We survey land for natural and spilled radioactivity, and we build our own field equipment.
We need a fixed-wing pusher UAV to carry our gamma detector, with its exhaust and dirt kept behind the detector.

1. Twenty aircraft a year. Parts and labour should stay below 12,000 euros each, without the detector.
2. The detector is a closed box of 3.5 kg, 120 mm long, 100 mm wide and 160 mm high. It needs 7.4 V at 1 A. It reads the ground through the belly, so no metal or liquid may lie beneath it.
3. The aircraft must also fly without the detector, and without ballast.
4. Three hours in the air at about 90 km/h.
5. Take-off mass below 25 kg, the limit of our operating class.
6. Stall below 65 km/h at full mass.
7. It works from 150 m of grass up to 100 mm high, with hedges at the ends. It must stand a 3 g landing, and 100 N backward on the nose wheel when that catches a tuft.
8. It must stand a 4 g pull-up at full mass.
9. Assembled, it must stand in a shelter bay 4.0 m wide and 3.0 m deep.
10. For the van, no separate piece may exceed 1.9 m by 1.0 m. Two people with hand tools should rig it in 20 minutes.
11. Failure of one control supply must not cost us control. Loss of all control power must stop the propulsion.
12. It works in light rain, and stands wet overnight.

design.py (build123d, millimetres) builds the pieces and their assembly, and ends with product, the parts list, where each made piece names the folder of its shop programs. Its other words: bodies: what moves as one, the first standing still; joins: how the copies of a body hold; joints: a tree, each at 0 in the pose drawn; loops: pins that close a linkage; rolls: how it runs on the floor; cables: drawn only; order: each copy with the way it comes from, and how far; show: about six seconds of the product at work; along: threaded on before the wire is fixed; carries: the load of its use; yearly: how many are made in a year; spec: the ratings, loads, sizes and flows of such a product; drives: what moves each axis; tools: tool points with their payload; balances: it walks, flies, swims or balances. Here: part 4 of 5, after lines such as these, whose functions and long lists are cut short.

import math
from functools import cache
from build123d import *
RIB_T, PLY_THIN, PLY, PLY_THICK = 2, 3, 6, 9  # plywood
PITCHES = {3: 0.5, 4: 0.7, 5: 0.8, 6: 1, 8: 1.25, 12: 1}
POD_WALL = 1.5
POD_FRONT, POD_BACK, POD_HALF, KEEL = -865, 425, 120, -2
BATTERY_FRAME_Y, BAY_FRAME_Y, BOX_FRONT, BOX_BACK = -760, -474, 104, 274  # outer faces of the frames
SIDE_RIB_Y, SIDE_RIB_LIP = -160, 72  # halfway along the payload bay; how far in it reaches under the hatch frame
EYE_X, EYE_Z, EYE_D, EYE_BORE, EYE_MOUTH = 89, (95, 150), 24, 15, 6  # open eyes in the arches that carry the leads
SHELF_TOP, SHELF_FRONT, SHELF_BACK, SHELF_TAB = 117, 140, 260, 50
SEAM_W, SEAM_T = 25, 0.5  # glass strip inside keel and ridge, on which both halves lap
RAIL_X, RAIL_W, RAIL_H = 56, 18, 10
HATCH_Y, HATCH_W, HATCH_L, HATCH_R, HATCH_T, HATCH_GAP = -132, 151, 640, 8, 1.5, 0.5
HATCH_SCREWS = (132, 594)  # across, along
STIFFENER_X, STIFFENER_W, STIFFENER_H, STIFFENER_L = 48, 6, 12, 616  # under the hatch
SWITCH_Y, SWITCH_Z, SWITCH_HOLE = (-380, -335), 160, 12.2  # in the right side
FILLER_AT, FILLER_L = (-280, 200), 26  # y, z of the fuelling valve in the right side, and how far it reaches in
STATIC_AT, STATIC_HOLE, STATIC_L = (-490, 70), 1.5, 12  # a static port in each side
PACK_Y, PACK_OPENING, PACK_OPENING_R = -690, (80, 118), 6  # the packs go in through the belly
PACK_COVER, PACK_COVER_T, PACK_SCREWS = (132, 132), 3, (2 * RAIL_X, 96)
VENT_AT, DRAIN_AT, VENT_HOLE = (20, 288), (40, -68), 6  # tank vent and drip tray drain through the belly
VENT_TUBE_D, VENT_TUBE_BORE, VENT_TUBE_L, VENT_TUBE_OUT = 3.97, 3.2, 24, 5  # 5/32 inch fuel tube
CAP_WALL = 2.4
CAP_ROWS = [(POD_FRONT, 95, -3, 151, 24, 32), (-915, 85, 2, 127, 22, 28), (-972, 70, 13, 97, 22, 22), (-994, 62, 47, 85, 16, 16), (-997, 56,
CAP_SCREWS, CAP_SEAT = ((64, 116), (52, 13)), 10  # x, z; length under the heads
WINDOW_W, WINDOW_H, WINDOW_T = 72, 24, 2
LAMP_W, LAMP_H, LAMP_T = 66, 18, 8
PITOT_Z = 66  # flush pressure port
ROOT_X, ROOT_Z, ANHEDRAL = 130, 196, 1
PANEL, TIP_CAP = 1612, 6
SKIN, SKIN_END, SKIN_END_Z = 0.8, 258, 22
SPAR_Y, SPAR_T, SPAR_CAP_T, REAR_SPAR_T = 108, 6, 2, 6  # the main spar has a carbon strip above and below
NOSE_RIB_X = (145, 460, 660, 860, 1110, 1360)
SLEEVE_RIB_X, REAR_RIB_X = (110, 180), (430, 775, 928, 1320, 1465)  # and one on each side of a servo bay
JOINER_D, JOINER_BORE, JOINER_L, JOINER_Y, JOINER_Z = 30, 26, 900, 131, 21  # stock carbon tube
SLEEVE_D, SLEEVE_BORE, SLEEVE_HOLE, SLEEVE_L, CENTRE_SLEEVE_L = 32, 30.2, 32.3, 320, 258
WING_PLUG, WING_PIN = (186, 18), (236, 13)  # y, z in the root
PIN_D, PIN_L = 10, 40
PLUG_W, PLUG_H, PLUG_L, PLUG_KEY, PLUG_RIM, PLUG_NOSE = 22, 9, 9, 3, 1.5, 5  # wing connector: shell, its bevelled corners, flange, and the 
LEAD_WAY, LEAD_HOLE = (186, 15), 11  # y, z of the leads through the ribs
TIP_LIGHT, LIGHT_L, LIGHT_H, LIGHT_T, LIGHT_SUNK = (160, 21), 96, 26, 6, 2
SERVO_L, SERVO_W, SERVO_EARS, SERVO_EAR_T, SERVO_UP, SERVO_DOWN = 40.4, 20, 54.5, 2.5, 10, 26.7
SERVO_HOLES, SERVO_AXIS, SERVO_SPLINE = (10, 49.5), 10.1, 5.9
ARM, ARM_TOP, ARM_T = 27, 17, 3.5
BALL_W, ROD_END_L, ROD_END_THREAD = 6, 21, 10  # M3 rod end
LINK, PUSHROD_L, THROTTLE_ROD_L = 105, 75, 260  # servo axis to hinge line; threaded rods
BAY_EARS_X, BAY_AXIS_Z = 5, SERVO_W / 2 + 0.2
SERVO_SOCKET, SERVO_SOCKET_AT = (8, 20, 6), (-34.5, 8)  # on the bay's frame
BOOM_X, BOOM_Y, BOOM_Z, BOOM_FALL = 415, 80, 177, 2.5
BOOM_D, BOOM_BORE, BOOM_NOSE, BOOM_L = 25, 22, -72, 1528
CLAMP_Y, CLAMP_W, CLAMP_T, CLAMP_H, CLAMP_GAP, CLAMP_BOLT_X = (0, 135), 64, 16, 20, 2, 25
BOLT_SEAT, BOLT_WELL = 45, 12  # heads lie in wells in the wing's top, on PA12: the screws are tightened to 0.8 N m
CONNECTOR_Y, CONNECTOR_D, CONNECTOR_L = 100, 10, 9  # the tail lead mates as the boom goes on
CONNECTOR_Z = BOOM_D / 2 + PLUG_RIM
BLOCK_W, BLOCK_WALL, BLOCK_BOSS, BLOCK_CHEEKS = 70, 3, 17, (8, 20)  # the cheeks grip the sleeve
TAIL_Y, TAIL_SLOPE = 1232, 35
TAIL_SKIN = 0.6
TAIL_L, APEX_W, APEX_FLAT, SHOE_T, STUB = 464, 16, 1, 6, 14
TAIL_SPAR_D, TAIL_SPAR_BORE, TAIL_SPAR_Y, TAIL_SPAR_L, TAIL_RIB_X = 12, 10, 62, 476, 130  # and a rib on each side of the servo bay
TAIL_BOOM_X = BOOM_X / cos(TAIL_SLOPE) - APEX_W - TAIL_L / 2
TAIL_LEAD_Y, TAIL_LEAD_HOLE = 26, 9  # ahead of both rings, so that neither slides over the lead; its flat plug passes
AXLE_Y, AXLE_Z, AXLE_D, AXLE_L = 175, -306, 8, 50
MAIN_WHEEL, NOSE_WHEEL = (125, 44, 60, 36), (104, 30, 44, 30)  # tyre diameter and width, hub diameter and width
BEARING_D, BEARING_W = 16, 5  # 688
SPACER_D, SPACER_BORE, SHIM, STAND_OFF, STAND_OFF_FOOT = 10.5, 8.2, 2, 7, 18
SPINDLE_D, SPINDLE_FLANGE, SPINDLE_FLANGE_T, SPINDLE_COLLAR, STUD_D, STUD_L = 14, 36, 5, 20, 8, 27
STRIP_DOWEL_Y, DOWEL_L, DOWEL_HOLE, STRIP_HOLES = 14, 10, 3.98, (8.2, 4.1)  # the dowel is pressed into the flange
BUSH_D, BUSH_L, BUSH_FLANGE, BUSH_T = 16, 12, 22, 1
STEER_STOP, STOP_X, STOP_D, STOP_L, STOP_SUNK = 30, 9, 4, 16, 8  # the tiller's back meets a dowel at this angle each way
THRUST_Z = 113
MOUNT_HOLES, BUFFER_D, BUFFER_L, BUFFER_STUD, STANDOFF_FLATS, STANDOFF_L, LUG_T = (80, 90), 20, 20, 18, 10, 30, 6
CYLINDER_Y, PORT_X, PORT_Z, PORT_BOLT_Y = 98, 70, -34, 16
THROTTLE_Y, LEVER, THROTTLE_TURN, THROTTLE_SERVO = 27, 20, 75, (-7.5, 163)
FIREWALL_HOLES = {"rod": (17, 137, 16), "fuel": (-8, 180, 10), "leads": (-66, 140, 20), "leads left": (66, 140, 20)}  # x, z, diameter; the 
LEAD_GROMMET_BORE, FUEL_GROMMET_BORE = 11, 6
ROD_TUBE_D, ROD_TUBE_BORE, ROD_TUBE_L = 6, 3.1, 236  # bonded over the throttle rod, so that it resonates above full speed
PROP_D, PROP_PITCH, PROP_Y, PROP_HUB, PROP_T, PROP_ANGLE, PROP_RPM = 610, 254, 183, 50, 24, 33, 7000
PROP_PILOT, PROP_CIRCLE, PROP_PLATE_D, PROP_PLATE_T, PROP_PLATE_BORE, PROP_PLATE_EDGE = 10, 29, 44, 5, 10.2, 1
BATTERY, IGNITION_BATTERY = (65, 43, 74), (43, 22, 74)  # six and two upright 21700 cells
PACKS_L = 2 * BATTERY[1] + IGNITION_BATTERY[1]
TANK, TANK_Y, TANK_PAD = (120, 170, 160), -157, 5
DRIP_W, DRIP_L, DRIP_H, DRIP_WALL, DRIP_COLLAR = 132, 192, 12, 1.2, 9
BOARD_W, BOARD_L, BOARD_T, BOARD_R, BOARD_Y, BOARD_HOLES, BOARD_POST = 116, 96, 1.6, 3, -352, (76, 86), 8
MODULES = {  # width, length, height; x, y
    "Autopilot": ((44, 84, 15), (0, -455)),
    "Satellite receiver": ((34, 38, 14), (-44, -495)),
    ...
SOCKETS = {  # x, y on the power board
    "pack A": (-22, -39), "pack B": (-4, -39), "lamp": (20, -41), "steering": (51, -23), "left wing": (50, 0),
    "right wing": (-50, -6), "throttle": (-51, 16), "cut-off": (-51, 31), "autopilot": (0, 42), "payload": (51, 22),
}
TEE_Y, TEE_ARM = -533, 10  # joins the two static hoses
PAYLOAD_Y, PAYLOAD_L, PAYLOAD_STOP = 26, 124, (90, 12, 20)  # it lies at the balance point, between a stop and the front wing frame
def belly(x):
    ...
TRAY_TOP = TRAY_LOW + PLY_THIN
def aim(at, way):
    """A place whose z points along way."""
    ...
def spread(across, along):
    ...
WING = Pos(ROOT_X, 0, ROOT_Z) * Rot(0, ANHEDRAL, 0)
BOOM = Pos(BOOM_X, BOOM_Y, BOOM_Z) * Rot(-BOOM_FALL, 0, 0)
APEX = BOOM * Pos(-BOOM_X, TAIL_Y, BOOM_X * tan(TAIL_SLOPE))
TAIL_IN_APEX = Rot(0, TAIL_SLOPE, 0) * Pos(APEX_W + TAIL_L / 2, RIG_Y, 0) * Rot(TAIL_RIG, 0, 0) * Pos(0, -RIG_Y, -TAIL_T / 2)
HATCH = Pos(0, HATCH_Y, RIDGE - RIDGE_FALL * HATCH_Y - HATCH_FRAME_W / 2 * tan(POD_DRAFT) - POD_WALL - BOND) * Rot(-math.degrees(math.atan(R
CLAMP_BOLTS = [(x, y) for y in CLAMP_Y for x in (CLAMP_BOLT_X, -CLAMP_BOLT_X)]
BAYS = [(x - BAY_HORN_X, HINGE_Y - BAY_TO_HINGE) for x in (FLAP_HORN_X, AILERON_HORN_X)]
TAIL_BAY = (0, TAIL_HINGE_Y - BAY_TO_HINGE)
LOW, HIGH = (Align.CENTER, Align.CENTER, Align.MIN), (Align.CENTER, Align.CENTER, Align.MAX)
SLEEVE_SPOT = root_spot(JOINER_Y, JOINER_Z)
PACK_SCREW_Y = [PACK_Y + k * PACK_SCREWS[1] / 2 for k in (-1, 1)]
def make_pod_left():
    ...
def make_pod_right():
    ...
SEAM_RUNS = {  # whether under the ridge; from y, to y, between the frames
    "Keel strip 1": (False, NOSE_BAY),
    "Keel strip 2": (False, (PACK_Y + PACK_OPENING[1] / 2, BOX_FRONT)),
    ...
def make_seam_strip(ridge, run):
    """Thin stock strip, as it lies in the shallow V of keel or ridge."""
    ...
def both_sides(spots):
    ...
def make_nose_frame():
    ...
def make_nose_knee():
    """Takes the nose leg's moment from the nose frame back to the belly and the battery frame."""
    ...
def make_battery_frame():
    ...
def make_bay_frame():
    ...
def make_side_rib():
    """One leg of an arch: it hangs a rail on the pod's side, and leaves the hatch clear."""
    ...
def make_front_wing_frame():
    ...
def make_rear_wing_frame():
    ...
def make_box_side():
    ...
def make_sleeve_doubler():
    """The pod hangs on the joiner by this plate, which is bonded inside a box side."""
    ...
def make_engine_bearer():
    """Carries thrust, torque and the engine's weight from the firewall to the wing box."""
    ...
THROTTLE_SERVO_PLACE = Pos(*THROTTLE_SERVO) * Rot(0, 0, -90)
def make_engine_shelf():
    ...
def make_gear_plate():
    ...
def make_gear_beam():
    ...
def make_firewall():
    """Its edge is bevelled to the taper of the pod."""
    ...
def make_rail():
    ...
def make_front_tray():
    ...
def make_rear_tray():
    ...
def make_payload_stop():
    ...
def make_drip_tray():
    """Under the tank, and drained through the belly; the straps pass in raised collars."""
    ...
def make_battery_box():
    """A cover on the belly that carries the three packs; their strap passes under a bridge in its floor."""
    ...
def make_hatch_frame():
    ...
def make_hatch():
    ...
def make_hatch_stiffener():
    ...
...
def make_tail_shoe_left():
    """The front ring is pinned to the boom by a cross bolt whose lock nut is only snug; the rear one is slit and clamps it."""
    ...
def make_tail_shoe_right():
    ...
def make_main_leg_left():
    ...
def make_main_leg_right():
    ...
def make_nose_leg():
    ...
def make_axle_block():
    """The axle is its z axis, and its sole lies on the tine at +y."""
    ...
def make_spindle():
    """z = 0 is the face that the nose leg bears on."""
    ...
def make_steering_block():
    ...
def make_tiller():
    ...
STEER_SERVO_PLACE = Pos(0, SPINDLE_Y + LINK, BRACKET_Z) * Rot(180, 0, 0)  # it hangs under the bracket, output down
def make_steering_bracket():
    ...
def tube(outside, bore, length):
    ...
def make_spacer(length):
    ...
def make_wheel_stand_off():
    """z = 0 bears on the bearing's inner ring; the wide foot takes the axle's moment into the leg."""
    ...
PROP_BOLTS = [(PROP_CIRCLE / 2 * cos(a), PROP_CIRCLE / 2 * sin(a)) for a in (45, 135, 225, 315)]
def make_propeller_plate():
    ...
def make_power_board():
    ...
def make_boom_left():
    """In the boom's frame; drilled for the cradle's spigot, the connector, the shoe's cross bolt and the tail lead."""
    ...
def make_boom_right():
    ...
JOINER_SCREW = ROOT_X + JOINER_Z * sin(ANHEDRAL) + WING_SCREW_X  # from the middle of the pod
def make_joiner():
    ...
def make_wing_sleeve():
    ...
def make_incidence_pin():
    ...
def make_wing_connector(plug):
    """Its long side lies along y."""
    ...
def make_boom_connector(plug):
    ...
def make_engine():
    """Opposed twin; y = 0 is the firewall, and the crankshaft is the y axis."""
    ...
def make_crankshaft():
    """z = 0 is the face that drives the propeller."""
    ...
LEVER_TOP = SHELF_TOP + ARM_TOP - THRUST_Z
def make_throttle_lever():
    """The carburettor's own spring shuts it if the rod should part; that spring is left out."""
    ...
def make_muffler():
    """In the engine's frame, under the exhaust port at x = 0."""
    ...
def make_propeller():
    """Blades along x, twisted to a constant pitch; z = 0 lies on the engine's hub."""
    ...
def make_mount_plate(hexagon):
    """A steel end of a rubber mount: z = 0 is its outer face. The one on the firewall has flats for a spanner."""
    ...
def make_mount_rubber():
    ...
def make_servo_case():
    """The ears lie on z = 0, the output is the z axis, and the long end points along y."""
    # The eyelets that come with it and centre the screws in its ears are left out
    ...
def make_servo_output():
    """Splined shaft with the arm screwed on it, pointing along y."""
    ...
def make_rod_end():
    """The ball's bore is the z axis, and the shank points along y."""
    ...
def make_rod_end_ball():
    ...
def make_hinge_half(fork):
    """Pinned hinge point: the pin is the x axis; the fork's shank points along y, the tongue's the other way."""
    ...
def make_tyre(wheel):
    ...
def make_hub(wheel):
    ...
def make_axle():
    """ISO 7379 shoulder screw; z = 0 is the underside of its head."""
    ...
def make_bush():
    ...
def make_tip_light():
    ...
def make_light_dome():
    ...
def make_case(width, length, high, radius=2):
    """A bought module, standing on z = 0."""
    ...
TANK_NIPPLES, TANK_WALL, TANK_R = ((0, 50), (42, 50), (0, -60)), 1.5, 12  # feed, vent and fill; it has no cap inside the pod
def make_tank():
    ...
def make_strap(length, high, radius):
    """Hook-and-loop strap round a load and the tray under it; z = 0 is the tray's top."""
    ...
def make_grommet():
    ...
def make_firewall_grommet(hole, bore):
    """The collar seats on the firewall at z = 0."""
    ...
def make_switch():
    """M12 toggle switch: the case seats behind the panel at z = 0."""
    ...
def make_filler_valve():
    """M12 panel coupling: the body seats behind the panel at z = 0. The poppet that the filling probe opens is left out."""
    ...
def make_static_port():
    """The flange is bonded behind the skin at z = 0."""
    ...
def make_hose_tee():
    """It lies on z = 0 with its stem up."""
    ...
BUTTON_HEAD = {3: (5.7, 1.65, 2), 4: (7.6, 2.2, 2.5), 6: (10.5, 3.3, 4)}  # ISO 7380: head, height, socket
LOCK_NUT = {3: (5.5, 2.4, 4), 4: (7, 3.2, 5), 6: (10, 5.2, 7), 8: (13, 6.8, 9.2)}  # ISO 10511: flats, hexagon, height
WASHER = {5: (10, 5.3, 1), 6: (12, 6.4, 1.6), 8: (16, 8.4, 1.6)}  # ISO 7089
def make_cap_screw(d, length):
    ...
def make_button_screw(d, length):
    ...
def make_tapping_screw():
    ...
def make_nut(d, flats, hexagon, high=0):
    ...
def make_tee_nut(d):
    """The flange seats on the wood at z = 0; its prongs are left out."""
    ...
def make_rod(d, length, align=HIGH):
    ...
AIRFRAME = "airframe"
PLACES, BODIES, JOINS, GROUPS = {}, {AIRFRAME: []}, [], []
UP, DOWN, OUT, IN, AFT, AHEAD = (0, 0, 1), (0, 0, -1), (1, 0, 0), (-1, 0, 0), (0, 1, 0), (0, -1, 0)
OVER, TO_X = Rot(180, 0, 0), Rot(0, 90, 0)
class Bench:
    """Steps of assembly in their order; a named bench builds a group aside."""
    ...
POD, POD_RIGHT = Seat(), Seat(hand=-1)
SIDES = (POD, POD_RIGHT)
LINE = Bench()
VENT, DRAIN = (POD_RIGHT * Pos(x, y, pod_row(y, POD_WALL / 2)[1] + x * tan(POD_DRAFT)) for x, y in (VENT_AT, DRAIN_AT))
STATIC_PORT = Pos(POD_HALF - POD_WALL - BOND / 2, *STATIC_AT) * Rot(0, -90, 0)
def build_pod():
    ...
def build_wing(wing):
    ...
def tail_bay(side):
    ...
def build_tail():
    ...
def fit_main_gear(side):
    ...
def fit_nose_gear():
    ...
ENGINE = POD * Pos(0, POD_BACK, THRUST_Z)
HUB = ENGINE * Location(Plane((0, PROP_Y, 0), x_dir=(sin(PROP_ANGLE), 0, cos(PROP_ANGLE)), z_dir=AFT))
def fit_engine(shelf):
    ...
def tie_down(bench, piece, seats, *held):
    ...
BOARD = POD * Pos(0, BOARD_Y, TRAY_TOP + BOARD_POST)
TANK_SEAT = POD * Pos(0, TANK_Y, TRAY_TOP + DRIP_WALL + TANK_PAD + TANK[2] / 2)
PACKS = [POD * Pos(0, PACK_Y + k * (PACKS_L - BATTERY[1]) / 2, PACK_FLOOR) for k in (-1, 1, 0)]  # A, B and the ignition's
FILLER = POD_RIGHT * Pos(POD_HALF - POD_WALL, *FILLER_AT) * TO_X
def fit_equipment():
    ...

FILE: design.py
def rig():
    """Wings, tail, packs, cap, hatch and propeller, as they go on at the airfield."""
    joiner, axis = Bench("joiner with plugs"), POD * Pos(0, *SLEEVE_SPOT) * TO_X * Rot(0, 0, -90)
    carbon = joiner.fit("Joiner", axis * Pos(0, 0, -JOINER_L / 2))
    for k in (1, -1):
        joiner.fit("Joiner plug", axis * Pos(0, 0, k * JOINER_SCREW), (0, 0, k), 30, glued=[carbon])
    LINE.take(joiner, axis, UP, 600)
    for side in SIDES:
        LINE.take(build_wing(side * WING), side, OUT, 340)
        LINE.fasten("Screw M5x16", [side * WING * WING_SCREW], 30)
    LINE.take(build_tail(), POD * BOOM, DOWN, 40)
    for boom in (side * BOOM for side in SIDES):
        for y in CLAMP_Y:
            LINE.fit("Boom clamp", boom * Pos(0, y, 0), DOWN, 30)
        for piece, z in (("Washer M5", BOLT_SEAT), ("Screw M5x60", BOLT_SEAT + WASHER[5][2])):
            LINE.fasten(piece, [boom * Pos(x, y, z) for x, y in CLAMP_BOLTS], 70)

    bench = Bench("packs in their box")
    box = bench.fit("Battery box", POD * Pos(0, PACK_Y, 0))
    packs = [bench.fit(piece, seat) for piece, seat in zip(("Battery", "Battery", "Ignition battery"), PACKS)]
    tie_down(bench, "Battery strap", PACKS[2:], box, *packs)
    LINE.take(bench, POD, DOWN, 100)
    low = belly(RAIL_X - BUTTON_HEAD[4][0] / 4) - PACK_COVER_T
    LINE.fasten("Button screw M4x16", [side * Pos(RAIL_X, y, low) * OVER for side in SIDES for y in PACK_SCREW_Y])

    nose, pane = Bench("nose cap with lamp"), POD * window_plane().location
    cap = nose.fit("Nose cap", POD)
    nose.fit("Landing lamp", pane * Pos(0, 0, -WINDOW_T - LAMP_T), glued=[cap])
    nose.fit("Window", pane, glued=[cap])
    LINE.take(nose, POD, AHEAD, 70)
    LINE.fasten("Screw M4x20", [POD * aim((x, POD_FRONT - CAP_SEAT, z), AHEAD) for x, z in both_sides(CAP_SCREWS)], 110)
    lid = Bench("hatch with stiffeners")
    sheet = lid.fit("Hatch", POD * HATCH)
    lid.fit("Hatch hood", POD * HATCH * Pos(0, HATCH_L / 2, HATCH_T), UP, 20, glued=[sheet])
    for side in SIDES:
        lid.fit("Hatch stiffener", side * HATCH * Pos(STIFFENER_X, 0, 0), DOWN, 20, glued=[sheet])
    LINE.take(lid, POD * HATCH, UP)
    LINE.fasten("Button screw M4x10", [POD * HATCH * Pos(x, y, HATCH_T) for x, y in spread(*HATCH_SCREWS)])
    LINE.fit("Propeller", HUB, body="propeller")
    LINE.fit("Propeller plate", HUB * Pos(0, 0, PROP_T), body="propeller")
    LINE.fasten("Screw M5x40", [HUB * Pos(x, y, PROP_T + PROP_PLATE_T) for x, y in PROP_BOLTS], 45, "propeller")


SHELF = build_pod()
fit_main_gear(POD)
fit_main_gear(POD_RIGHT)
fit_nose_gear()
fit_engine(SHELF)
fit_equipment()
rig()


# ---------------------------------------------------------------- cables and hoses

RED, CORD, HOSE = "red plastic", "black rubber", "yellow plastic"


def lead(d, finish, *points):
    """Straight runs between the points, with a bend round each."""
    points = [Vector(point) for point in points]
    runs = [b - a for a, b in zip(points, points[1:])]
    spots = [(points[0], runs[0])]
    for corner, before, after in zip(points[1:], runs, runs[1:]):
        back = min(0.48 * before.length, 0.48 * after.length, 8 * d)
        spots += [(corner - before.normalized() * back, before), (corner + after.normalized() * back, after)]
    return {"d": d, "finish": finish, "through": [[AIRFRAME, list(spot), list(way.normalized())] for spot, way in [*spots, (points[-1], runs[-1])]]}


def via(seat, *points):
    return [seat.at(*point) for point in points]


def socket(name, rise=35):
    """Down into a socket of the power board."""
    return via(BOARD, (*SOCKETS[name], rise), (*SOCKETS[name], BOARD_T + 6))


def module_top(name, dx=0, dy=0, floor=TRAY_TOP):
    """Down onto a module's connector."""
    (_, _, high), (x, y) = MODULES[name]
    return via(POD, (x + dx, y + dy, floor + high + 14), (x + dx, y + dy, floor + high))


def switch_tag(y, dy, dz):
    return via(POD_RIGHT, (POD_HALF - 48, y + dy, SWITCH_Z + dz), (POD_HALF - POD_WALL - 28, y + dy, SWITCH_Z + dz))


def eye(side, y, z, dx=0, dz=0):
    """Forward through an eye of the arch at y."""
    return via(side, *[(EYE_X + dx, y + PLY / 2 + dy, z + dz) for dy in (26, 6, -6, -26)])


def past_tank(side, dx, dz):
    """Forward through the side rib's lower eye, and on to the power board."""
    return eye(side, SIDE_RIB_Y, EYE_Z[0], dx, dz) + via(side, (EYE_X - 4 + dx, TANK_Y - TANK[1] / 2 - 24, EYE_Z[0] + dz))


def through_firewall(side, x, z):
    return via(side, *[(x, POD_BACK + dy, z) for dy in (-34, -12, 4, 22)])


def supply_leads():
    leads, main, ignition = [], *SWITCH_Y

    def from_pack(pack, dx, dz):
        """With a loop of slack, so that the box comes out of the belly before the plug is pulled."""
        loop = via(pack, (-16, 0, BATTERY[2]), (-16, 0, 150), (-50, 30, 150), (-66, 50, 50)) + via(POD_RIGHT, (84, -580, 60 + 4 * dx), (86, -550, 145 + dz))
        return loop + eye(POD_RIGHT, BAY_FRAME_Y, EYE_Z[1], dx, dz)[::-1]

    for pack, dx, dz in zip(PACKS, (3, -3), (5, -5)):
        leads.append(lead(4, RED, *from_pack(pack, dx, 2), *via(POD_RIGHT, (56, main - 38, SWITCH_Z + dz)), *switch_tag(main, -9.5, dz)))
    leads.append(lead(3, RED, *from_pack(PACKS[2], 0, -3.5), *via(POD_RIGHT, (80, main - 20, 110), (40, ignition + 20, 80)), *module_top("Ignition fuse", 8)))
    leads.append(lead(3, RED, *module_top("Ignition fuse", -8)[::-1], *via(POD_RIGHT, (30, ignition + 25, 110), (48, ignition - 9.5, SWITCH_Z + 5)), *switch_tag(ignition, -9.5, 5)))
    for name, dz, x in (("pack A", 5, 36), ("pack B", -5, 20)):
        leads.append(lead(4, RED, *switch_tag(main, 0, dz)[::-1], *via(POD_RIGHT, (x, main - 4, SWITCH_Z + dz)), *socket(name, 70)))
    aft = via(POD_RIGHT, (74, ignition + 50, 165)) + eye(POD_RIGHT, SIDE_RIB_Y, EYE_Z[1])[::-1] + via(POD_RIGHT, (76, BOX_FRONT, 150), (56, 190, 155))
    leads.append(lead(3, RED, *switch_tag(ignition, 0, 5)[::-1], *aft, *module_top("Ignition cut-off", 0, -10, SHELF_TOP)))
    leads.append(lead(3, RED, *module_top("Ignition cut-off", 0, 10, SHELF_TOP)[::-1], *via(POD, (-20, 236, 162), (25, 236, 166)), *module_top("Ignition unit", -16, 10, SHELF_TOP)))
    return leads


def pod_leads():
    pane = POD * window_plane().location
    leads = [
        lead(4, CORD, *socket("autopilot", 50)[::-1], *via(POD, (12, BOARD_Y - 50, 70)), *module_top("Autopilot", 0, 34)),
        lead(3, CORD, *via(POD * STEER_SERVO_PLACE, (0, SERVO_AXIS - SERVO_L / 2, -22), (0, -30, -22)), *via(POD, (30, -730, 112), (70, -620, 105)), *eye(POD, BAY_FRAME_Y, EYE_Z[0], 2)[::-1], *socket("steering", 55)),
        lead(3, CORD, *via(POD * Pos(0, 0, SHELF_TOP) * THROTTLE_SERVO_PLACE, (0, SERVO_AXIS - SERVO_L / 2, -22), (0, -30, -22)), *via(POD_RIGHT, (72, BOX_FRONT + 10, 75)), *past_tank(POD_RIGHT, 4.5, 0), *socket("throttle", 45)),
        lead(3, CORD, *module_top("Ignition cut-off", 0, 0, SHELF_TOP)[::-1], *via(POD_RIGHT, (68, 190, 140), (80, BOX_FRONT, 125)), *past_tank(POD_RIGHT, 0.5, 3.5), *socket("cut-off", 45)),
        lead(2.5, CORD, *via(pane, (0, 0, -WINDOW_T - LAMP_T), (0, 0, -22)), *via(POD, (18, -925, 85), (32, POD_FRONT - 10, 112), (32, POD_FRONT + 20, 112), (36, BATTERY_FRAME_Y, 120), (66, -620, 112)), *eye(POD, BAY_FRAME_Y, EYE_Z[0], -2)[::-1], *socket("lamp", 55)),
    ]
    for name, dx, dy in (("Satellite receiver", -14, -22), ("Airspeed sensor", -14, 10), ("Radio modem", 14, -22), ("Control receiver", 14, 22)):
        leads.append(lead(2.5, CORD, *module_top("Autopilot", dx, dy)[::-1], *module_top(name)))
    return leads


def engine_lines():
    x, z, _ = FIREWALL_HOLES["leads left"]
    box_back = MODULES["Ignition unit"][1][1] + MODULES["Ignition unit"][0][1] / 2
    lines = []
    for side, start in ((POD, [(72, box_back, 130), (72, 290, 134)]), (POD_RIGHT, [(48, box_back, 130), (44, 290, 140), (-10, 330, 145)])):
        to_plug = via(side * Pos(0, POD_BACK, THRUST_Z), (100, 48, 32), (126, 72, 18), (118, CYLINDER_Y - 8, 0))
        lines.append(lead(5, "stainless steel", *via(POD, *start), *through_firewall(side, x + 2, z), *to_plug))
    lines.append(lead(2.5, CORD, *via(POD, (60, box_back, 134), (60, 290, 140)), *through_firewall(POD, x - 3, z), *via(ENGINE, (56, 66, 58), (16, 125, 48), (0, 150, 32), (0, 152, 19))))
    return lines


def hoses():
    """Petrol hose, with a clip on every nipple; the clips are left out."""
    feed, vent, fill = (via(TANK_SEAT, (*nipple, TANK[2] / 2 + 11), (*nipple, TANK[2] / 2 + 45)) for nipple in TANK_NIPPLES)
    x, z, _ = FIREWALL_HOLES["fuel"]

    def past_payload(side):
        return via(side, (80, -50, 212), (80, 50, 200), (56, BOX_FRONT, 192), (36, 170, 188))

    lines = [
        lead(5, HOSE, *feed, *past_payload(POD_RIGHT), *through_firewall(POD, x, z), *via(ENGINE, (-9, 42, 44), (-9, 42, 26))),
        lead(5, HOSE, *vent, *past_payload(POD), *via(POD_RIGHT, (VENT_AT[0] - 10, BOX_BACK - 24, 190), (*VENT_AT, 160)), *via(VENT, (0, 0, VENT_TUBE_L - VENT_TUBE_OUT))),
        lead(5, HOSE, *via(FILLER, (0, 0, -FILLER_L), (0, 0, -FILLER_L - 50)), *via(POD, (0, FILLER_AT[0] + 15, 225)), *fill[::-1]),
    ]
    nipple = CAP_ROWS[-1][0] + CAP_WALL + 12
    forward = via(POD_RIGHT, (0, nipple, PITOT_Z), (0, nipple + 14, PITOT_Z), (24, -925, 90), (32, POD_FRONT - 10, 112), (32, POD_FRONT + 20, 112), (36, BATTERY_FRAME_Y, 118), (40, -620, 108), (62, -520, 100), (46, -440, 62))
    lines.append(lead(4, "clear", *forward, *module_top("Airspeed sensor", 0, 8)))
    for side in SIDES:
        lines.append(lead(4, "clear", *via(side * STATIC_PORT, (0, 0, STATIC_L), (0, 0, STATIC_L + 30)), *via(side, (50, TEE_Y, TRAY_TOP + 4), (TEE_ARM, TEE_Y, TRAY_TOP + 3))))
    lines.append(lead(4, "clear", *via(POD, (0, TEE_Y, TRAY_TOP + 3 + TEE_ARM), (0, TEE_Y, 70), (-40, -470, 70)), *module_top("Airspeed sensor", 0, -8)))
    return lines


def wing_leads(side):
    wing, boom, panel = side * WING, side * BOOM, side * APEX * TAIL_IN_APEX
    (y, z), (way_y, way_z), block = WING_PLUG, LEAD_WAY, BOOM_X - ROOT_X
    clear_y, (socket_x, socket_y), socket_l = way_y + 17, SERVO_SOCKET_AT, SERVO_SOCKET[1]
    bays = [(wing * Pos(*spot, 0), SKIN) for spot in BAYS] + [(tail_bay(side), TAIL_SKIN)]

    def from_root(dy, dz, past=BLOCK_W / 2 + 10):
        return via(wing, (PLUG_L - PLUG_RIM, y + 2 * dy, z + dz), (40, y + 2 * dy, z + dz), (block - BLOCK_W, way_y + dy, way_z + dz), (block + past, way_y + dy, way_z + dz))

    def to_socket(bay, thickness, way=1, run=20):
        return via(bay, *[(socket_x, socket_y + way * (socket_l / 2 + dy), thickness + PLY + SERVO_SOCKET[2] / 2) for dy in (run, 0)])

    def servo_lead(bay, thickness):
        """With a loop of slack, so that the cover comes off before the plug is pulled."""
        x = BAY_EARS_X - SERVO_DOWN + 4
        return lead(2, CORD, *via(bay, (x, -SERVO_L / 2, BAY_AXIS_Z), (x + 8, -46, 14), (socket_x - 3, -46, 14)), *to_socket(bay, thickness, -1, 14))

    harness = via(wing, (-PLUG_L - PLUG_RIM, y, z), (-45, y, z)) + via(side, (70, 160, 190), (70, BOX_FRONT, 170)) + past_tank(side, -1.5, -2.5)
    to_connector = via(boom, *[(0, CONNECTOR_Y, CONNECTOR_Z + CONNECTOR_L + rise) for rise in (12, 0)])
    down_the_boom = via(boom, (0, CONNECTOR_Y, CONNECTOR_Z - CONNECTOR_L), (0, CONNECTOR_Y + 6, -7), (-5, CONNECTOR_Y + 200, -5), (0, TAIL_Y - 100, -3))
    into_tail = via(panel, (TAIL_BOOM_X + 6, TAIL_LEAD_Y - 30, 18), (TAIL_BOOM_X + 6, TAIL_LEAD_Y, 16.5), (TAIL_L / 2 - STUB, TAIL_LEAD_Y, 15))
    over_the_spar = via(panel, (TAIL_RIB_X + 10, TAIL_LEAD_Y + 6, 13), (TAIL_RIB_X - 22, TAIL_LEAD_Y + 8, 14), (100, TAIL_SPAR_Y - 12, 22), (94, TAIL_SPAR_Y + 14, 22), (80, TAIL_BAY[1] + 38, 11))
    return [
        lead(6, CORD, *harness, *socket(f"{side.side} wing", 42)),
        lead(3, CORD, *from_root(2.2, -2.2), *via(wing, (REAR_RIB_X[0], clear_y - 2, 11)), *to_socket(*bays[0])),
        lead(3, CORD, *from_root(2.2, 2.2), *via(wing, (REAR_RIB_X[0], clear_y, 16), (REAR_RIB_X[1], clear_y, 16)), *to_socket(*bays[1])),
        lead(3, CORD, *from_root(-2.2, 2.2), *via(wing, (REAR_RIB_X[0], clear_y - 3, 21), (REAR_RIB_X[3], clear_y - 3, 21), (REAR_RIB_X[4] + 20, way_y, way_z), (PANEL - 40, *TIP_LIGHT), (PANEL + TIP_CAP - LIGHT_SUNK, *TIP_LIGHT))),
        lead(3, CORD, *from_root(-2.2, -2.2, -26), *to_connector),
        lead(3, CORD, *down_the_boom, *into_tail, *over_the_spar, *to_socket(*bays[2])),  # a cord, laid in as the panel is closed, draws its plug to the bay
        *[servo_lead(*bay) for bay in bays],
    ]


# ---------------------------------------------------------------- parts list

GREY, LENS, BLACK, BIRCH = "#c3c8cd paint", "#aeb6ba plastic", "black plastic", "maple"
ALLOY, SPRING_ALLOY = "aluminium 6061-T6", "aluminium 7075-T6"
SERVO = "digital servo with aluminium arm, standard size, steel gears, 7.4 V 2.5 A, 2 N m"
PETROL_TWIN = "two-stroke petrol motor, 60 cc opposed twin, 4.5 kW at 7200 rpm"
MOUNT = "anti-vibration mount 20 x 20 with hexagon base, two M6 studs, chloroprene"
ROD_END = "ball link M3, steel, bore 3"
HINGE_POINT = "pinned hinge point 4.8 x 48, nylon"
TOGGLE = "sealed two-pole toggle switch IP67 with M12 bush, 12 V 25 A"
PACK = "with protection, balancer, thermistor and XT60 plug"
FLOATING = "keyed, blind-mating, contacts floating 0.6"
PORT_LIGHT, STARBOARD_LIGHT = (f"LED navigation light, {colour}, 7.4 V 1 W" for colour in ("red", "green"))


def made(material, finish, *pieces):
    return {piece: {"folder": piece.lower().replace(" ", "_").replace("-", "_"), "material": material, "finish": finish} for piece in pieces}


def bought(name, material, finish, grams, *threads, **more):
    return {"bought": name, "material": material, "finish": finish, "grams": grams, **({"threads": list(threads)} if threads else {}), **more}


def thread(d, start, end, male=False):
    return {"male": male, "d": d, "pitch": PITCHES[d], "from": list(start), "to": list(end)}


def carbon(name, outside, bore, length):
    return bought(f"{name} {outside} x {bore} x {length}", "carbon fibre", "#17181a plastic", round(math.pi / 4 * (outside**2 - bore**2) * length * 1.55e-3))


def module(name, grams, finish=BLACK):
    return bought(name, "ABS", finish, grams)


def copies(piece, shape):
    return [place * shape for place in PLACES[piece]]


if __name__ == "__main__":
    assembly = Compound(children=[
        *copies("Pod left", make_pod_left()),  # Pod left
        *copies("Pod right", make_pod_right()),  # Pod right
        *copies("Nose frame", make_nose_frame()),  # Nose frame
        *copies("Nose knee", make_nose_knee()),  # Nose knee
        *copies("Battery frame", make_battery_frame()),  # Battery frame
        *copies("Bay frame", make_bay_frame()),  # Bay frame
        *copies("Side rib", make_side_rib()),  # Side rib
        *copies("Front wing frame", make_front_wing_frame()),  # Front wing frame
        *copies("Rear wing frame", make_rear_wing_frame()),  # Rear wing frame
        *copies("Box side", make_box_side()),  # Box side
        *copies("Sleeve doubler", make_sleeve_doubler()),  # Sleeve doubler
        *copies("Engine bearer", make_engine_bearer()),  # Engine bearer
        *copies("Engine shelf", make_engine_shelf()),  # Engine shelf
        *copies("Gear plate", make_gear_plate()),  # Gear plate
        *copies("Firewall", make_firewall()),  # Firewall
        *copies("Rail", make_rail()),  # Rail
        *copies("Hatch stiffener", make_hatch_stiffener()),  # Hatch stiffener
        *copies("Gear beam", make_gear_beam()),  # Gear beam
        *copies("Front tray", make_front_tray()),  # Front tray
        *copies("Rear tray", make_rear_tray()),  # Rear tray
        *copies("Payload stop", make_payload_stop()),  # Payload stop
        *copies("Drip tray", make_drip_tray()),  # Drip tray
        *copies("Battery box", make_battery_box()),  # Battery box
        *copies("Hatch frame", make_hatch_frame()),  # Hatch frame
        *copies("Hatch hood", make_hatch_hood()),  # Hatch hood
        *copies("Hatch", make_hatch()),  # Hatch
        *copies("Nose cap", make_nose_cap()),  # Nose cap
        *copies("Window", make_window()),  # Window
        *copies("Root fairing left", make_root_fairing_left()),  # Root fairing left
        *copies("Root fairing right", make_root_fairing_right()),  # Root fairing right
        *copies("Top skin left", make_top_skin_left()),  # Top skin left
        *copies("Top skin right", make_top_skin_right()),  # Top skin right
        *copies("Bottom skin left", make_bottom_skin_left()),  # Bottom skin left
        *copies("Bottom skin right", make_bottom_skin_right()),  # Bottom skin right
        *copies("Main spar", make_main_spar()),  # Main spar
        *copies("Nose strip", make_nose_strip()),  # Nose strip
        *copies("Stringer", make_stringer()),  # Stringer
        *copies("Rear spar left", make_rear_spar_left()),  # Rear spar left
        *copies("Rear spar right", make_rear_spar_right()),  # Rear spar right
        *copies("Root rib", make_root_rib()),  # Root rib
        *copies("Tip rib", make_tip_rib()),  # Tip rib
        *copies("Nose rib 1", make_nose_rib(NOSE_RIB_X[0])),  # Nose rib 1
        *copies("Nose rib 2", make_nose_rib(NOSE_RIB_X[1])),  # Nose rib 2
        *copies("Nose rib 3", make_nose_rib(NOSE_RIB_X[2])),  # Nose rib 3
        *copies("Nose rib 4", make_nose_rib(NOSE_RIB_X[3])),  # Nose rib 4
        *copies("Nose rib 5", make_nose_rib(NOSE_RIB_X[4])),  # Nose rib 5
        *copies("Nose rib 6", make_nose_rib(NOSE_RIB_X[5])),  # Nose rib 6
        *copies("Rear rib 1", make_rear_rib(SLEEVE_RIB_X[0])),  # Rear rib 1
        *copies("Rear rib 2", make_rear_rib(SLEEVE_RIB_X[1])),  # Rear rib 2
        *copies("Rear rib 3", make_rear_rib()),  # Rear rib 3
        *copies("Root block left", make_root_block_left()),  # Root block left
        *copies("Root block right", make_root_block_right()),  # Root block right
        *copies("Front block left", make_front_block_left()),  # Front block left
        *copies("Front block right", make_front_block_right()),  # Front block right
        *copies("Rear block left", make_rear_block_left()),  # Rear block left
        *copies("Rear block right", make_rear_block_right()),  # Rear block right
        *copies("Tip cap left", make_tip_cap_left()),  # Tip cap left
        *copies("Tip cap right", make_tip_cap_right()),  # Tip cap right
        *copies("Servo cover left", make_servo_cover_left()),  # Servo cover left
        *copies("Servo cover right", make_servo_cover_right()),  # Servo cover right
        *copies("Boom cradle left", make_boom_cradle_left()),  # Boom cradle left
        *copies("Boom cradle right", make_boom_cradle_right()),  # Boom cradle right
        *copies("Aileron left", make_aileron_left()),  # Aileron left
        *copies("Aileron right", make_aileron_right()),  # Aileron right
        *copies("Flap", make_flap()),  # Flap
        *copies("Flap top facing", make_facing(FLAP_BUILD, top=True)),  # Flap top facing
        *copies("Flap lower facing", make_facing(FLAP_BUILD, top=False)),  # Flap lower facing
        *copies("Aileron top facing", make_facing(AILERON_BUILD, top=True)),  # Aileron top facing
        *copies("Aileron lower facing", make_facing(AILERON_BUILD, top=False)),  # Aileron lower facing
        *copies("Ruddervator top facing", make_facing(RUDDER_BUILD, top=True)),  # Ruddervator top facing
        *copies("Ruddervator lower facing", make_facing(RUDDER_BUILD, top=False)),  # Ruddervator lower facing
        *copies("Fixed edge", make_fixed_edge()),  # Fixed edge
        *copies("Servo frame", make_servo_frame()),  # Servo frame
        *copies("Wing horn", make_wing_horn()),  # Wing horn
        *copies("Tail horn", make_tail_horn()),  # Tail horn
        *copies("Boom clamp", make_boom_clamp()),  # Boom clamp
        *copies("Boom plug", make_boom_plug()),  # Boom plug
        *copies("Joiner plug", make_joiner_plug()),  # Joiner plug
        *copies("Tail top skin", make_tail_top_skin()),  # Tail top skin
        *copies("Tail bottom skin", make_tail_bottom_skin()),  # Tail bottom skin
        *copies("Tail rib", make_tail_rib()),  # Tail rib
        *copies("Tail nose strip", make_tail_nose_strip()),  # Tail nose strip
        *copies("Tail apex", make_tail_apex()),  # Tail apex
        *copies("Tail rear spar left", make_tail_rear_spar_left()),  # Tail rear spar left
        *copies("Tail rear spar right", make_tail_rear_spar_right()),  # Tail rear spar right
        *copies("Ruddervator left", make_ruddervator_left()),  # Ruddervator left
        *copies("Ruddervator right", make_ruddervator_right()),  # Ruddervator right
        *copies("Tail shoe left", make_tail_shoe_left()),  # Tail shoe left
        *copies("Tail shoe right", make_tail_shoe_right()),  # Tail shoe right
        *copies("Main leg left", make_main_leg_left()),  # Main leg left
        *copies("Main leg right", make_main_leg_right()),  # Main leg right
        *copies("Nose leg", make_nose_leg()),  # Nose leg
        *copies("Axle block", make_axle_block()),  # Axle block
        *copies("Steering block", make_steering_block()),  # Steering block
        *copies("Tiller", make_tiller()),  # Tiller
        *copies("Spindle", make_spindle()),  # Spindle
        *copies("Steering bracket", make_steering_bracket()),  # Steering bracket
        *copies("Wheel shim", make_spacer(SHIM)),  # Wheel shim
        *copies("Wheel stand-off", make_wheel_stand_off()),  # Wheel stand-off
        *copies("Main bearing spacer", make_spacer(MAIN_WHEEL[3] - 2 * BEARING_W)),  # Main bearing spacer
        *copies("Nose bearing spacer", make_spacer(NOSE_WHEEL[3] - 2 * BEARING_W)),  # Nose bearing spacer
        *copies("Propeller plate", make_propeller_plate()),  # Propeller plate
        *copies("Power board", make_power_board()),  # Power board
        *copies("Boom left", make_boom_left()),  # Boom left
        *copies("Boom right", make_boom_right()),  # Boom right
        *copies("Joiner", make_joiner()),  # Joiner
        *copies("Centre sleeve", tube(SLEEVE_D, SLEEVE_BORE, CENTRE_SLEEVE_L)),  # Centre sleeve
        *copies("Wing sleeve", make_wing_sleeve()),  # Wing sleeve
        *copies("Tail spar", tube(TAIL_SPAR_D, TAIL_SPAR_BORE, TAIL_SPAR_L)),  # Tail spar
        *copies("Spar cap", make_spar_cap()),  # Spar cap
        *copies("Rod tube", tube(ROD_TUBE_D, ROD_TUBE_BORE, ROD_TUBE_L)),  # Rod tube
        *copies("Keel strip 1", make_seam_strip(*SEAM_RUNS["Keel strip 1"])),  # Keel strip 1
        *copies("Keel strip 2", make_seam_strip(*SEAM_RUNS["Keel strip 2"])),  # Keel strip 2
        *copies("Keel strip 3", make_seam_strip(*SEAM_RUNS["Keel strip 3"])),  # Keel strip 3
        *copies("Ridge strip 1", make_seam_strip(*SEAM_RUNS["Ridge strip 1"])),  # Ridge strip 1
        *copies("Ridge strip 2", make_seam_strip(*SEAM_RUNS["Ridge strip 2"])),  # Ridge strip 2
        *copies("Ridge strip 3", make_seam_strip(*SEAM_RUNS["Ridge strip 3"])),  # Ridge strip 3
        *copies("Ridge strip 4", make_seam_strip(*SEAM_RUNS["Ridge strip 4"])),  # Ridge strip 4
        *copies("Boom connector", make_boom_connector(True)),  # Boom connector
        *copies("Boom socket", make_boom_connector(False)),  # Boom socket
        *copies("Servo socket", make_case(*SERVO_SOCKET, 1)),  # Servo socket
        *copies("Incidence pin", make_incidence_pin()),  # Incidence pin
        *copies("Wing plug", make_wing_connector(True)),  # Wing plug
        *copies("Wing socket", make_wing_connector(False)),  # Wing socket
        *copies("Engine", make_engine()),  # Engine
        *copies("Crankshaft", make_crankshaft()),  # Crankshaft
        *copies("Throttle lever", make_throttle_lever()),  # Throttle lever
        *copies("Muffler", make_muffler()),  # Muffler
        *copies("Propeller", make_propeller()),  # Propeller
        *copies("Engine standoff", make_nut(6, STANDOFF_FLATS, STANDOFF_L)),  # Engine standoff
        *copies("Mount stud", make_mount_plate(hexagon=True)),  # Mount stud
        *copies("Mount rubber", make_mount_rubber()),  # Mount rubber
        *copies("Mount top stud", make_mount_plate(hexagon=False)),  # Mount top stud
        *copies("Servo case", make_servo_case()),  # Servo case
        *copies("Servo output", make_servo_output()),  # Servo output
        *copies("Rod end", make_rod_end()),  # Rod end
        *copies("Rod end ball", make_rod_end_ball()),  # Rod end ball
        *copies("Pushrod", make_rod(3, PUSHROD_L)),  # Pushrod
        *copies("Throttle rod", make_rod(3, THROTTLE_ROD_L)),  # Throttle rod
        *copies("Hinge fork", make_hinge_half(True)),  # Hinge fork
        *copies("Hinge tongue", make_hinge_half(False)),  # Hinge tongue
        *copies("Main tyre", make_tyre(MAIN_WHEEL)),  # Main tyre
        *copies("Main hub", make_hub(MAIN_WHEEL)),  # Main hub
        *copies("Nose tyre", make_tyre(NOSE_WHEEL)),  # Nose tyre
        *copies("Nose hub", make_hub(NOSE_WHEEL)),  # Nose hub
        *copies("Bearing inner ring", tube(10.6, AXLE_D, BEARING_W)),  # Bearing inner ring
        *copies("Bearing outer ring", tube(BEARING_D, 11, BEARING_W)),  # Bearing outer ring
        *copies("Axle", make_axle()),  # Axle
        *copies("Steering bush", make_bush()),  # Steering bush
        *copies("Tip light left", make_tip_light()),  # Tip light left
        *copies("Tip light right", make_tip_light()),  # Tip light right
        *copies("Light dome left", make_light_dome()),  # Light dome left
        *copies("Light dome right", make_light_dome()),  # Light dome right
        *copies("Landing lamp", make_case(LAMP_W, LAMP_H, LAMP_T, 3)),  # Landing lamp
        *copies("Autopilot", make_case(*MODULES["Autopilot"][0])),  # Autopilot

        *copies("Satellite receiver", make_case(*MODULES["Satellite receiver"][0])),  # Satellite receiver
        *copies("Airspeed sensor", make_case(*MODULES["Airspeed sensor"][0])),  # Airspeed sensor
        *copies("Radio modem", make_case(*MODULES["Radio modem"][0])),  # Radio modem
        *copies("Control receiver", make_case(*MODULES["Control receiver"][0])),  # Control receiver
        *copies("Ignition fuse", make_case(*MODULES["Ignition fuse"][0])),  # Ignition fuse
        *copies("Ignition unit", make_case(*MODULES["Ignition unit"][0])),  # Ignition unit
        *copies("Ignition cut-off", make_case(*MODULES["Ignition cut-off"][0])),  # Ignition cut-off
        *copies("Battery", make_case(*BATTERY)),  # Battery
        *copies("Ignition battery", make_case(*IGNITION_BATTERY)),  # Ignition battery
        *copies("Battery strap", make_strap(PACKS_L, BATTERY[2], 1)),  # Battery strap
        *copies("Tank", make_tank()),  # Tank
        *copies("Tank pad", make_case(TANK[0] - 2 * TANK_R, TANK[1] - 2 * TANK_R, TANK_PAD)),  # Tank pad
        *copies("Tank strap", make_strap(TANK[1], DRIP_WALL + TANK_PAD + TANK[2], TANK_R)),  # Tank strap
        *copies("Payload strap", make_strap(PAYLOAD_L, 2, 1)),  # Payload strap
        *copies("Filler valve", make_filler_valve()),  # Filler valve
        *copies("Static port", make_static_port()),  # Static port
        *copies("Hose tee", make_hose_tee()),  # Hose tee
        *copies("Grommet", make_grommet()),  # Grommet
        *copies("Lead grommet", make_firewall_grommet(FIREWALL_HOLES["leads"][2], LEAD_GROMMET_BORE)),  # Lead grommet
        *copies("Fuel grommet", make_firewall_grommet(FIREWALL_HOLES["fuel"][2], FUEL_GROMMET_BORE)),  # Fuel grommet
        *copies("Vent tube", tube(VENT_TUBE_D, VENT_TUBE_BORE, VENT_TUBE_L)),  # Vent tube
        *copies("Switch", make_switch()),  # Switch
        *copies("Switch nut", make_nut(12, 14, 2)),  # Switch nut
        *copies("Board standoff", make_nut(3, 5.5, BOARD_POST)),  # Board standoff
        *copies("Screw M3x10", make_cap_screw(3, 10)),  # Screw M3x10
        *copies("Screw M3x16", make_cap_screw(3, 16)),  # Screw M3x16
        *copies("Screw M3x30", make_cap_screw(3, 30)),  # Screw M3x30
        *copies("Screw M4x20", make_cap_screw(4, 20)),  # Screw M4x20
        *copies("Screw M4x40", make_cap_screw(4, 40)),  # Screw M4x40
        *copies("Screw M5x16", make_cap_screw(5, 16)),  # Screw M5x16
        *copies("Screw M5x20", make_cap_screw(5, 20)),  # Screw M5x20
        *copies("Screw M5x40", make_cap_screw(5, 40)),  # Screw M5x40
        *copies("Screw M5x55", make_cap_screw(5, 55)),  # Screw M5x55
        *copies("Screw M5x60", make_cap_screw(5, 60)),  # Screw M5x60
        *copies("Screw M6x16", make_cap_screw(6, 16)),  # Screw M6x16
        *copies("Button screw M3x6", make_button_screw(3, 6)),  # Button screw M3x6
        *copies("Button screw M4x10", make_button_screw(4, 10)),  # Button screw M4x10
        *copies("Button screw M4x12", make_button_screw(4, 12)),  # Button screw M4x12
        *copies("Button screw M4x16", make_button_screw(4, 16)),  # Button screw M4x16
        *copies("Button screw M6x40", make_button_screw(6, 40)),  # Button screw M6x40
        *copies("Tapping screw", make_tapping_screw()),  # Tapping screw
        *copies("Dowel", make_rod(4, DOWEL_L, LOW)),  # Dowel
        *copies("Stop dowel", make_rod(STOP_D, STOP_L, LOW)),  # Stop dowel
        *copies("Jam nut M3", make_nut(3, 5.5, 1.5)),  # Jam nut M3
        *copies("Lock nut M3", make_nut(3, *LOCK_NUT[3])),  # Lock nut M3
        *copies("Lock nut M4", make_nut(4, *LOCK_NUT[4])),  # Lock nut M4
        *copies("Lock nut M6", make_nut(6, *LOCK_NUT[6])),  # Lock nut M6
        *copies("Lock nut M8", make_nut(8, *LOCK_NUT[8])),  # Lock nut M8
        *copies("Washer M5", tube(*WASHER[5])),  # Washer M5
        *copies("Washer M6", tube(*WASHER[6])),  # Washer M6
        *copies("Washer M8", tube(*WASHER[8])),  # Washer M8
        *copies("Tee nut M4", make_tee_nut(4)),  # Tee nut M4
        *copies("Tee nut M5", make_tee_nut(5)),  # Tee nut M5
        *copies("Tee nut M6", make_tee_nut(6)),  # Tee nut M6
    ])


product = {
    "name": "Twin-boom pusher UAV",
    "yearly": 20,
    "pieces": {
        **made("ABS", GREY, "Pod left", "Pod right", "Hatch"),
        **made("plywood", GREY, "Top skin left", "Top skin right", "Bottom skin left", "Bottom skin right", "Tail top skin", "Tail bottom skin"),
        **made("plywood", GREY, *[f"{surface} {side} facing" for surface in ("Flap", "Aileron", "Ruddervator") for side in ("top", "lower")]),
        **made("plywood", BIRCH, "Nose frame", "Nose knee", "Battery frame", "Bay frame", "Side rib", "Front wing frame", "Rear wing frame", "Box side", "Engine bearer", "Engine shelf", "Gear plate", "Front tray", "Rear tray"),
        **made("plywood", BIRCH, "Root rib", "Tip rib", *[piece for piece in PLACES if piece.startswith(("Nose rib", "Rear rib"))], "Servo frame", "Tail rib"),
        **made("plywood", GREY, "Firewall", "Hatch frame"),
        **made("spruce", "spruce", "Rail", "Payload stop", "Hatch stiffener", "Main spar", "Stringer"),
        **made("cedar", "cedar", "Nose strip", "Tail nose strip"),
        **made("beech", "beech", "Gear beam"),
        **made("PA12", BLACK, "Nose cap", "Boom cradle left", "Boom cradle right", "Wing horn", "Tail horn", "Tail shoe left", "Tail shoe right"),
        **made("acrylic", "clear", "Window"),
        **made("PA12", GREY, "Root fairing left", "Root fairing right", "Tip cap left", "Tip cap right", "Servo cover left", "Servo cover right", "Fixed edge", "Tail apex", "Battery box", "Hatch hood"),
        **made("spruce", GREY, "Rear spar left", "Rear spar right", "Tail rear spar left", "Tail rear spar right"),
        **made("PA12", "white plastic", "Root block left", "Root block right", "Front block left", "Front block right", "Rear block left", "Rear block right", "Steering bracket", "Drip tray"),
        **made("cedar", GREY, "Aileron left", "Aileron right", "Flap", "Ruddervator left", "Ruddervator right"),
        **made(ALLOY, "black paint", "Boom clamp"),
        **made(ALLOY, "aluminium", "Sleeve doubler", "Joiner plug", "Boom plug", "Axle block", "Steering block", "Tiller", "Wheel shim", "Wheel stand-off", "Main bearing spacer", "Nose bearing spacer", "Propeller plate"),
        **made(SPRING_ALLOY, "#1c2738 paint", "Main leg left", "Main leg right"),
        **made(SPRING_ALLOY, "black paint", "Nose leg"),
        **made("alloy steel 42CrMo4", "nickel plated", "Spindle"),
        **made("FR4", "green plastic", "Power board"),
        # The tube's supplier cuts and drills booms, joiner and sleeves to this drawing
        "Boom left": carbon("carbon tube", BOOM_D, BOOM_BORE, BOOM_L),
        "Boom right": carbon("carbon tube", BOOM_D, BOOM_BORE, BOOM_L),
        "Joiner": carbon("carbon tube", JOINER_D, JOINER_BORE, JOINER_L),
        "Centre sleeve": carbon("braided carbon sleeve", SLEEVE_D, SLEEVE_BORE, CENTRE_SLEEVE_L),
        "Wing sleeve": carbon("braided carbon sleeve", SLEEVE_D, SLEEVE_BORE, SLEEVE_L),
        "Tail spar": carbon("carbon tube", TAIL_SPAR_D, TAIL_SPAR_BORE, TAIL_SPAR_L),
        "Incidence pin": bought(f"carbon dowel {PIN_D} x {PIN_L}", "carbon fibre", BLACK, 5),
        "Spar cap": bought(f"pultruded carbon strip {SPAR_T} x {SPAR_CAP_T} x {SPAR_L}", "carbon fibre", BLACK, 30),
        "Rod tube": carbon("carbon tube", ROD_TUBE_D, ROD_TUBE_BORE, ROD_TUBE_L),
        **{piece: bought(f"glass-epoxy strip {SEAM_W} x {SEAM_T}, cut to length", "FR4", "white plastic", round(0.024 * (end - start), 1), flexible=True) for piece, (_, (start, end)) in SEAM_RUNS.items()},
        "Boom connector": bought(f"round connector plug, {FLOATING}, 3 poles, 5 A", "PA6", "green plastic", 1.5),
        "Boom socket": bought("round connector socket, keyed, 3 poles, 5 A", "PA6", "green plastic", 1.5),
        "Servo socket": bought("servo lead coupling with latch, keyed, 3 poles, 3 A", "PA6", BLACK, 1),
        "Wing plug": bought(f"wing connector plug, {FLOATING}, 10 poles, 7.5 A", "PA6", "green plastic", 3),
        "Wing socket": bought("wing connector socket, keyed, 10 poles, 7.5 A", "PA6", "green plastic", 3),
        "Engine": bought(PETROL_TWIN, "aluminium", "#3c3e42 paint", 1180, *[thread(5, (x, CYLINDER_Y + y, PORT_Z), (x, CYLINDER_Y + y, PORT_Z + 13)) for x, y in spread(2 * PORT_X, 2 * PORT_BOLT_Y)]),
        "Crankshaft": bought(PETROL_TWIN, "steel", "aluminium", 370, *[thread(5, (x, y, 0), (x, y, -15)) for x, y in PROP_BOLTS]),
        "Throttle lever": bought(PETROL_TWIN, "steel", "zinc steel", 6, thread(3, (LEVER, 0, 0), (LEVER, 0, 17.2 - LEVER_TOP))),
        "Muffler": bought("exhaust muffler for a 60 cc twin, with its gasket", "aluminium", "aluminium", 100),
        "Propeller": bought("pusher propeller 24 x 10 inch, beech, drilled", "beech", "#d99a62 paint", 170),
        "Mount stud": bought(MOUNT, "zinc steel", "zinc steel", 8.6, thread(6, (0, 0, 0), (0, 0, -BUFFER_STUD), True)),
        "Mount rubber": bought(MOUNT, "rubber", "black rubber", 6),
        "Mount top stud": bought(MOUNT, "zinc steel", "zinc steel", 8.6, thread(6, (0, 0, 0), (0, 0, -BUFFER_STUD), True)),
        "Engine standoff": bought(f"steel pillar M6 x {STANDOFF_L}, tapped through", "zinc steel", "zinc steel", 14, thread(6, (0, 0, 0), (0, 0, STANDOFF_L))),
        "Servo case": bought(SERVO, "pa6, glass-filled", BLACK, 58.8),
        "Servo output": bought(SERVO, "aluminium", "aluminium", 3.2, thread(3, (0, ARM, ARM_TOP), (0, ARM, ARM_TOP - ARM_T))),
        "Rod end": bought(ROD_END, "zinc steel", "zinc steel", 4.5, thread(3, (0, ROD_END_L, 0), (0, ROD_END_L - ROD_END_THREAD, 0))),
        "Rod end ball": bought(ROD_END, "bearing steel", "chrome", 1.5),
        "Pushrod": {"bought": f"ROD M3x{PUSHROD_L}"},
        "Throttle rod": {"bought": f"ROD M3x{THROTTLE_ROD_L}"},
        "Hinge fork": bought(HINGE_POINT, "PA6", "white plastic", 0.5),
        "Hinge tongue": bought(HINGE_POINT, "PA6", "white plastic", 0.5),
        "Main tyre": bought("aircraft wheel 125 x 44, spoked hub", "rubber", "black rubber", 110),
        "Main hub": bought("aircraft wheel 125 x 44, spoked hub", "aluminium", "aluminium", 70),
        "Nose tyre": bought("aircraft wheel 104 x 30, spoked hub", "rubber", "black rubber", 70),
        "Nose hub": bought("aircraft wheel 104 x 30, spoked hub", "PA6", BLACK, 25),
        "Bearing inner ring": {"bought": "BEARING 688"},
        "Bearing outer ring": {"bought": "BEARING 688"},  # the 2RS type, sealed on both sides
        "Axle": bought(f"shoulder screw {AXLE_D} x {AXLE_L}, M6, ISO 7379, 12.9, zinc flake", "steel", "zinc steel", 27, thread(6, (0, 0, -AXLE_L), (0, 0, -AXLE_L - 11), True)),
        "Steering bush": bought(f"flanged plain bush {SPINDLE_D} x {BUSH_D} x {BUSH_L}, flange {BUSH_FLANGE}, plastic", "filled pa6 with solid lubricant", "dark grey plastic", 1.1),
        "Tip light left": bought(PORT_LIGHT, "PC", LENS, 9),
        "Light dome left": bought(PORT_LIGHT, "PC", "#f0452e plastic", 3),
        "Tip light right": bought(STARBOARD_LIGHT, "PC", LENS, 9),
        "Light dome right": bought(STARBOARD_LIGHT, "PC", "#2fb457 plastic", 3),
        "Landing lamp": module("LED landing lamp 7.4 V 5 W", 15, "white plastic"),
        "Autopilot": module("autopilot with inertial sensors and barometer, 5 V 2.5 W, on damping tape", 50),
        "Satellite receiver": module("GNSS receiver with compass, 5 V 0.5 W", 25),
        "Airspeed sensor": module("differential pressure sensor, 5 V 0.05 W", 5),
        "Radio modem": module("telemetry modem 868 MHz with aerial, 5 V 4 W", 30, "aluminium"),
        "Control receiver": module("radio control receiver 2.4 GHz, 5 V 0.5 W", 12),
        "Ignition fuse": module("in-line holder with mini blade fuse, 32 V 3 A", 6),
        "Ignition unit": module("twin CDI ignition, 7.4 V 6 W", 190, "aluminium"),
        "Ignition cut-off": module("optical ignition cut-off with isolated voltage report, 7.4 V 3 A", 14, "red plastic"),
        "Battery": module(f"lithium-ion pack 2S3P 7.4 V 15 Ah, {PACK}", 430, "blue plastic"),
        "Ignition battery": module(f"lithium-ion pack 2S1P 7.4 V 5 Ah, {PACK}", 150, "blue plastic"),
        "Battery strap": bought("hook-and-loop strap 20 x 450", "fabric", "black fabric", 7, flexible=True),
        "Tank": bought("petrol tank 3 l with felt clunk filter", "HDPE", "white plastic", 200),
        "Tank pad": bought("self-adhesive foam pad, 5 thick", "foam", "black rubber", 8),
        "Tank strap": bought("hook-and-loop strap 20 x 750", "fabric", "black fabric", 12, flexible=True),
        "Payload strap": bought("hook-and-loop strap 20 x 750", "fabric", "black fabric", 12, flexible=True),
        "Filler valve": bought("self-sealing fuelling valve for petrol, M12 bush, FKM seals", "aluminium", "aluminium", 9, thread(12, (0, 0, 0.5), (0, 0, 6), True)),
        "Static port": bought("static pressure port with nipple for hose of bore 3", "aluminium", "aluminium", 0.7),
        "Hose tee": bought("tee for hose of bore 3", "PA6", "white plastic", 0.5),
        "Grommet": bought("grommet, bore 4, hole 6, panel 1.5", "rubber NBR", "black rubber", 0.3),
        "Lead grommet": bought("slit collar grommet, bore 11, hole 20, wall 9", "rubber NBR", "black rubber", 3),
        "Fuel grommet": bought("collar grommet, bore 6, hole 10, wall 9", "rubber NBR", "black rubber", 1),
        "Vent tube": bought(f"brass fuel tube 5/32 inch x {VENT_TUBE_L}", "brass", "brass", 0.9),
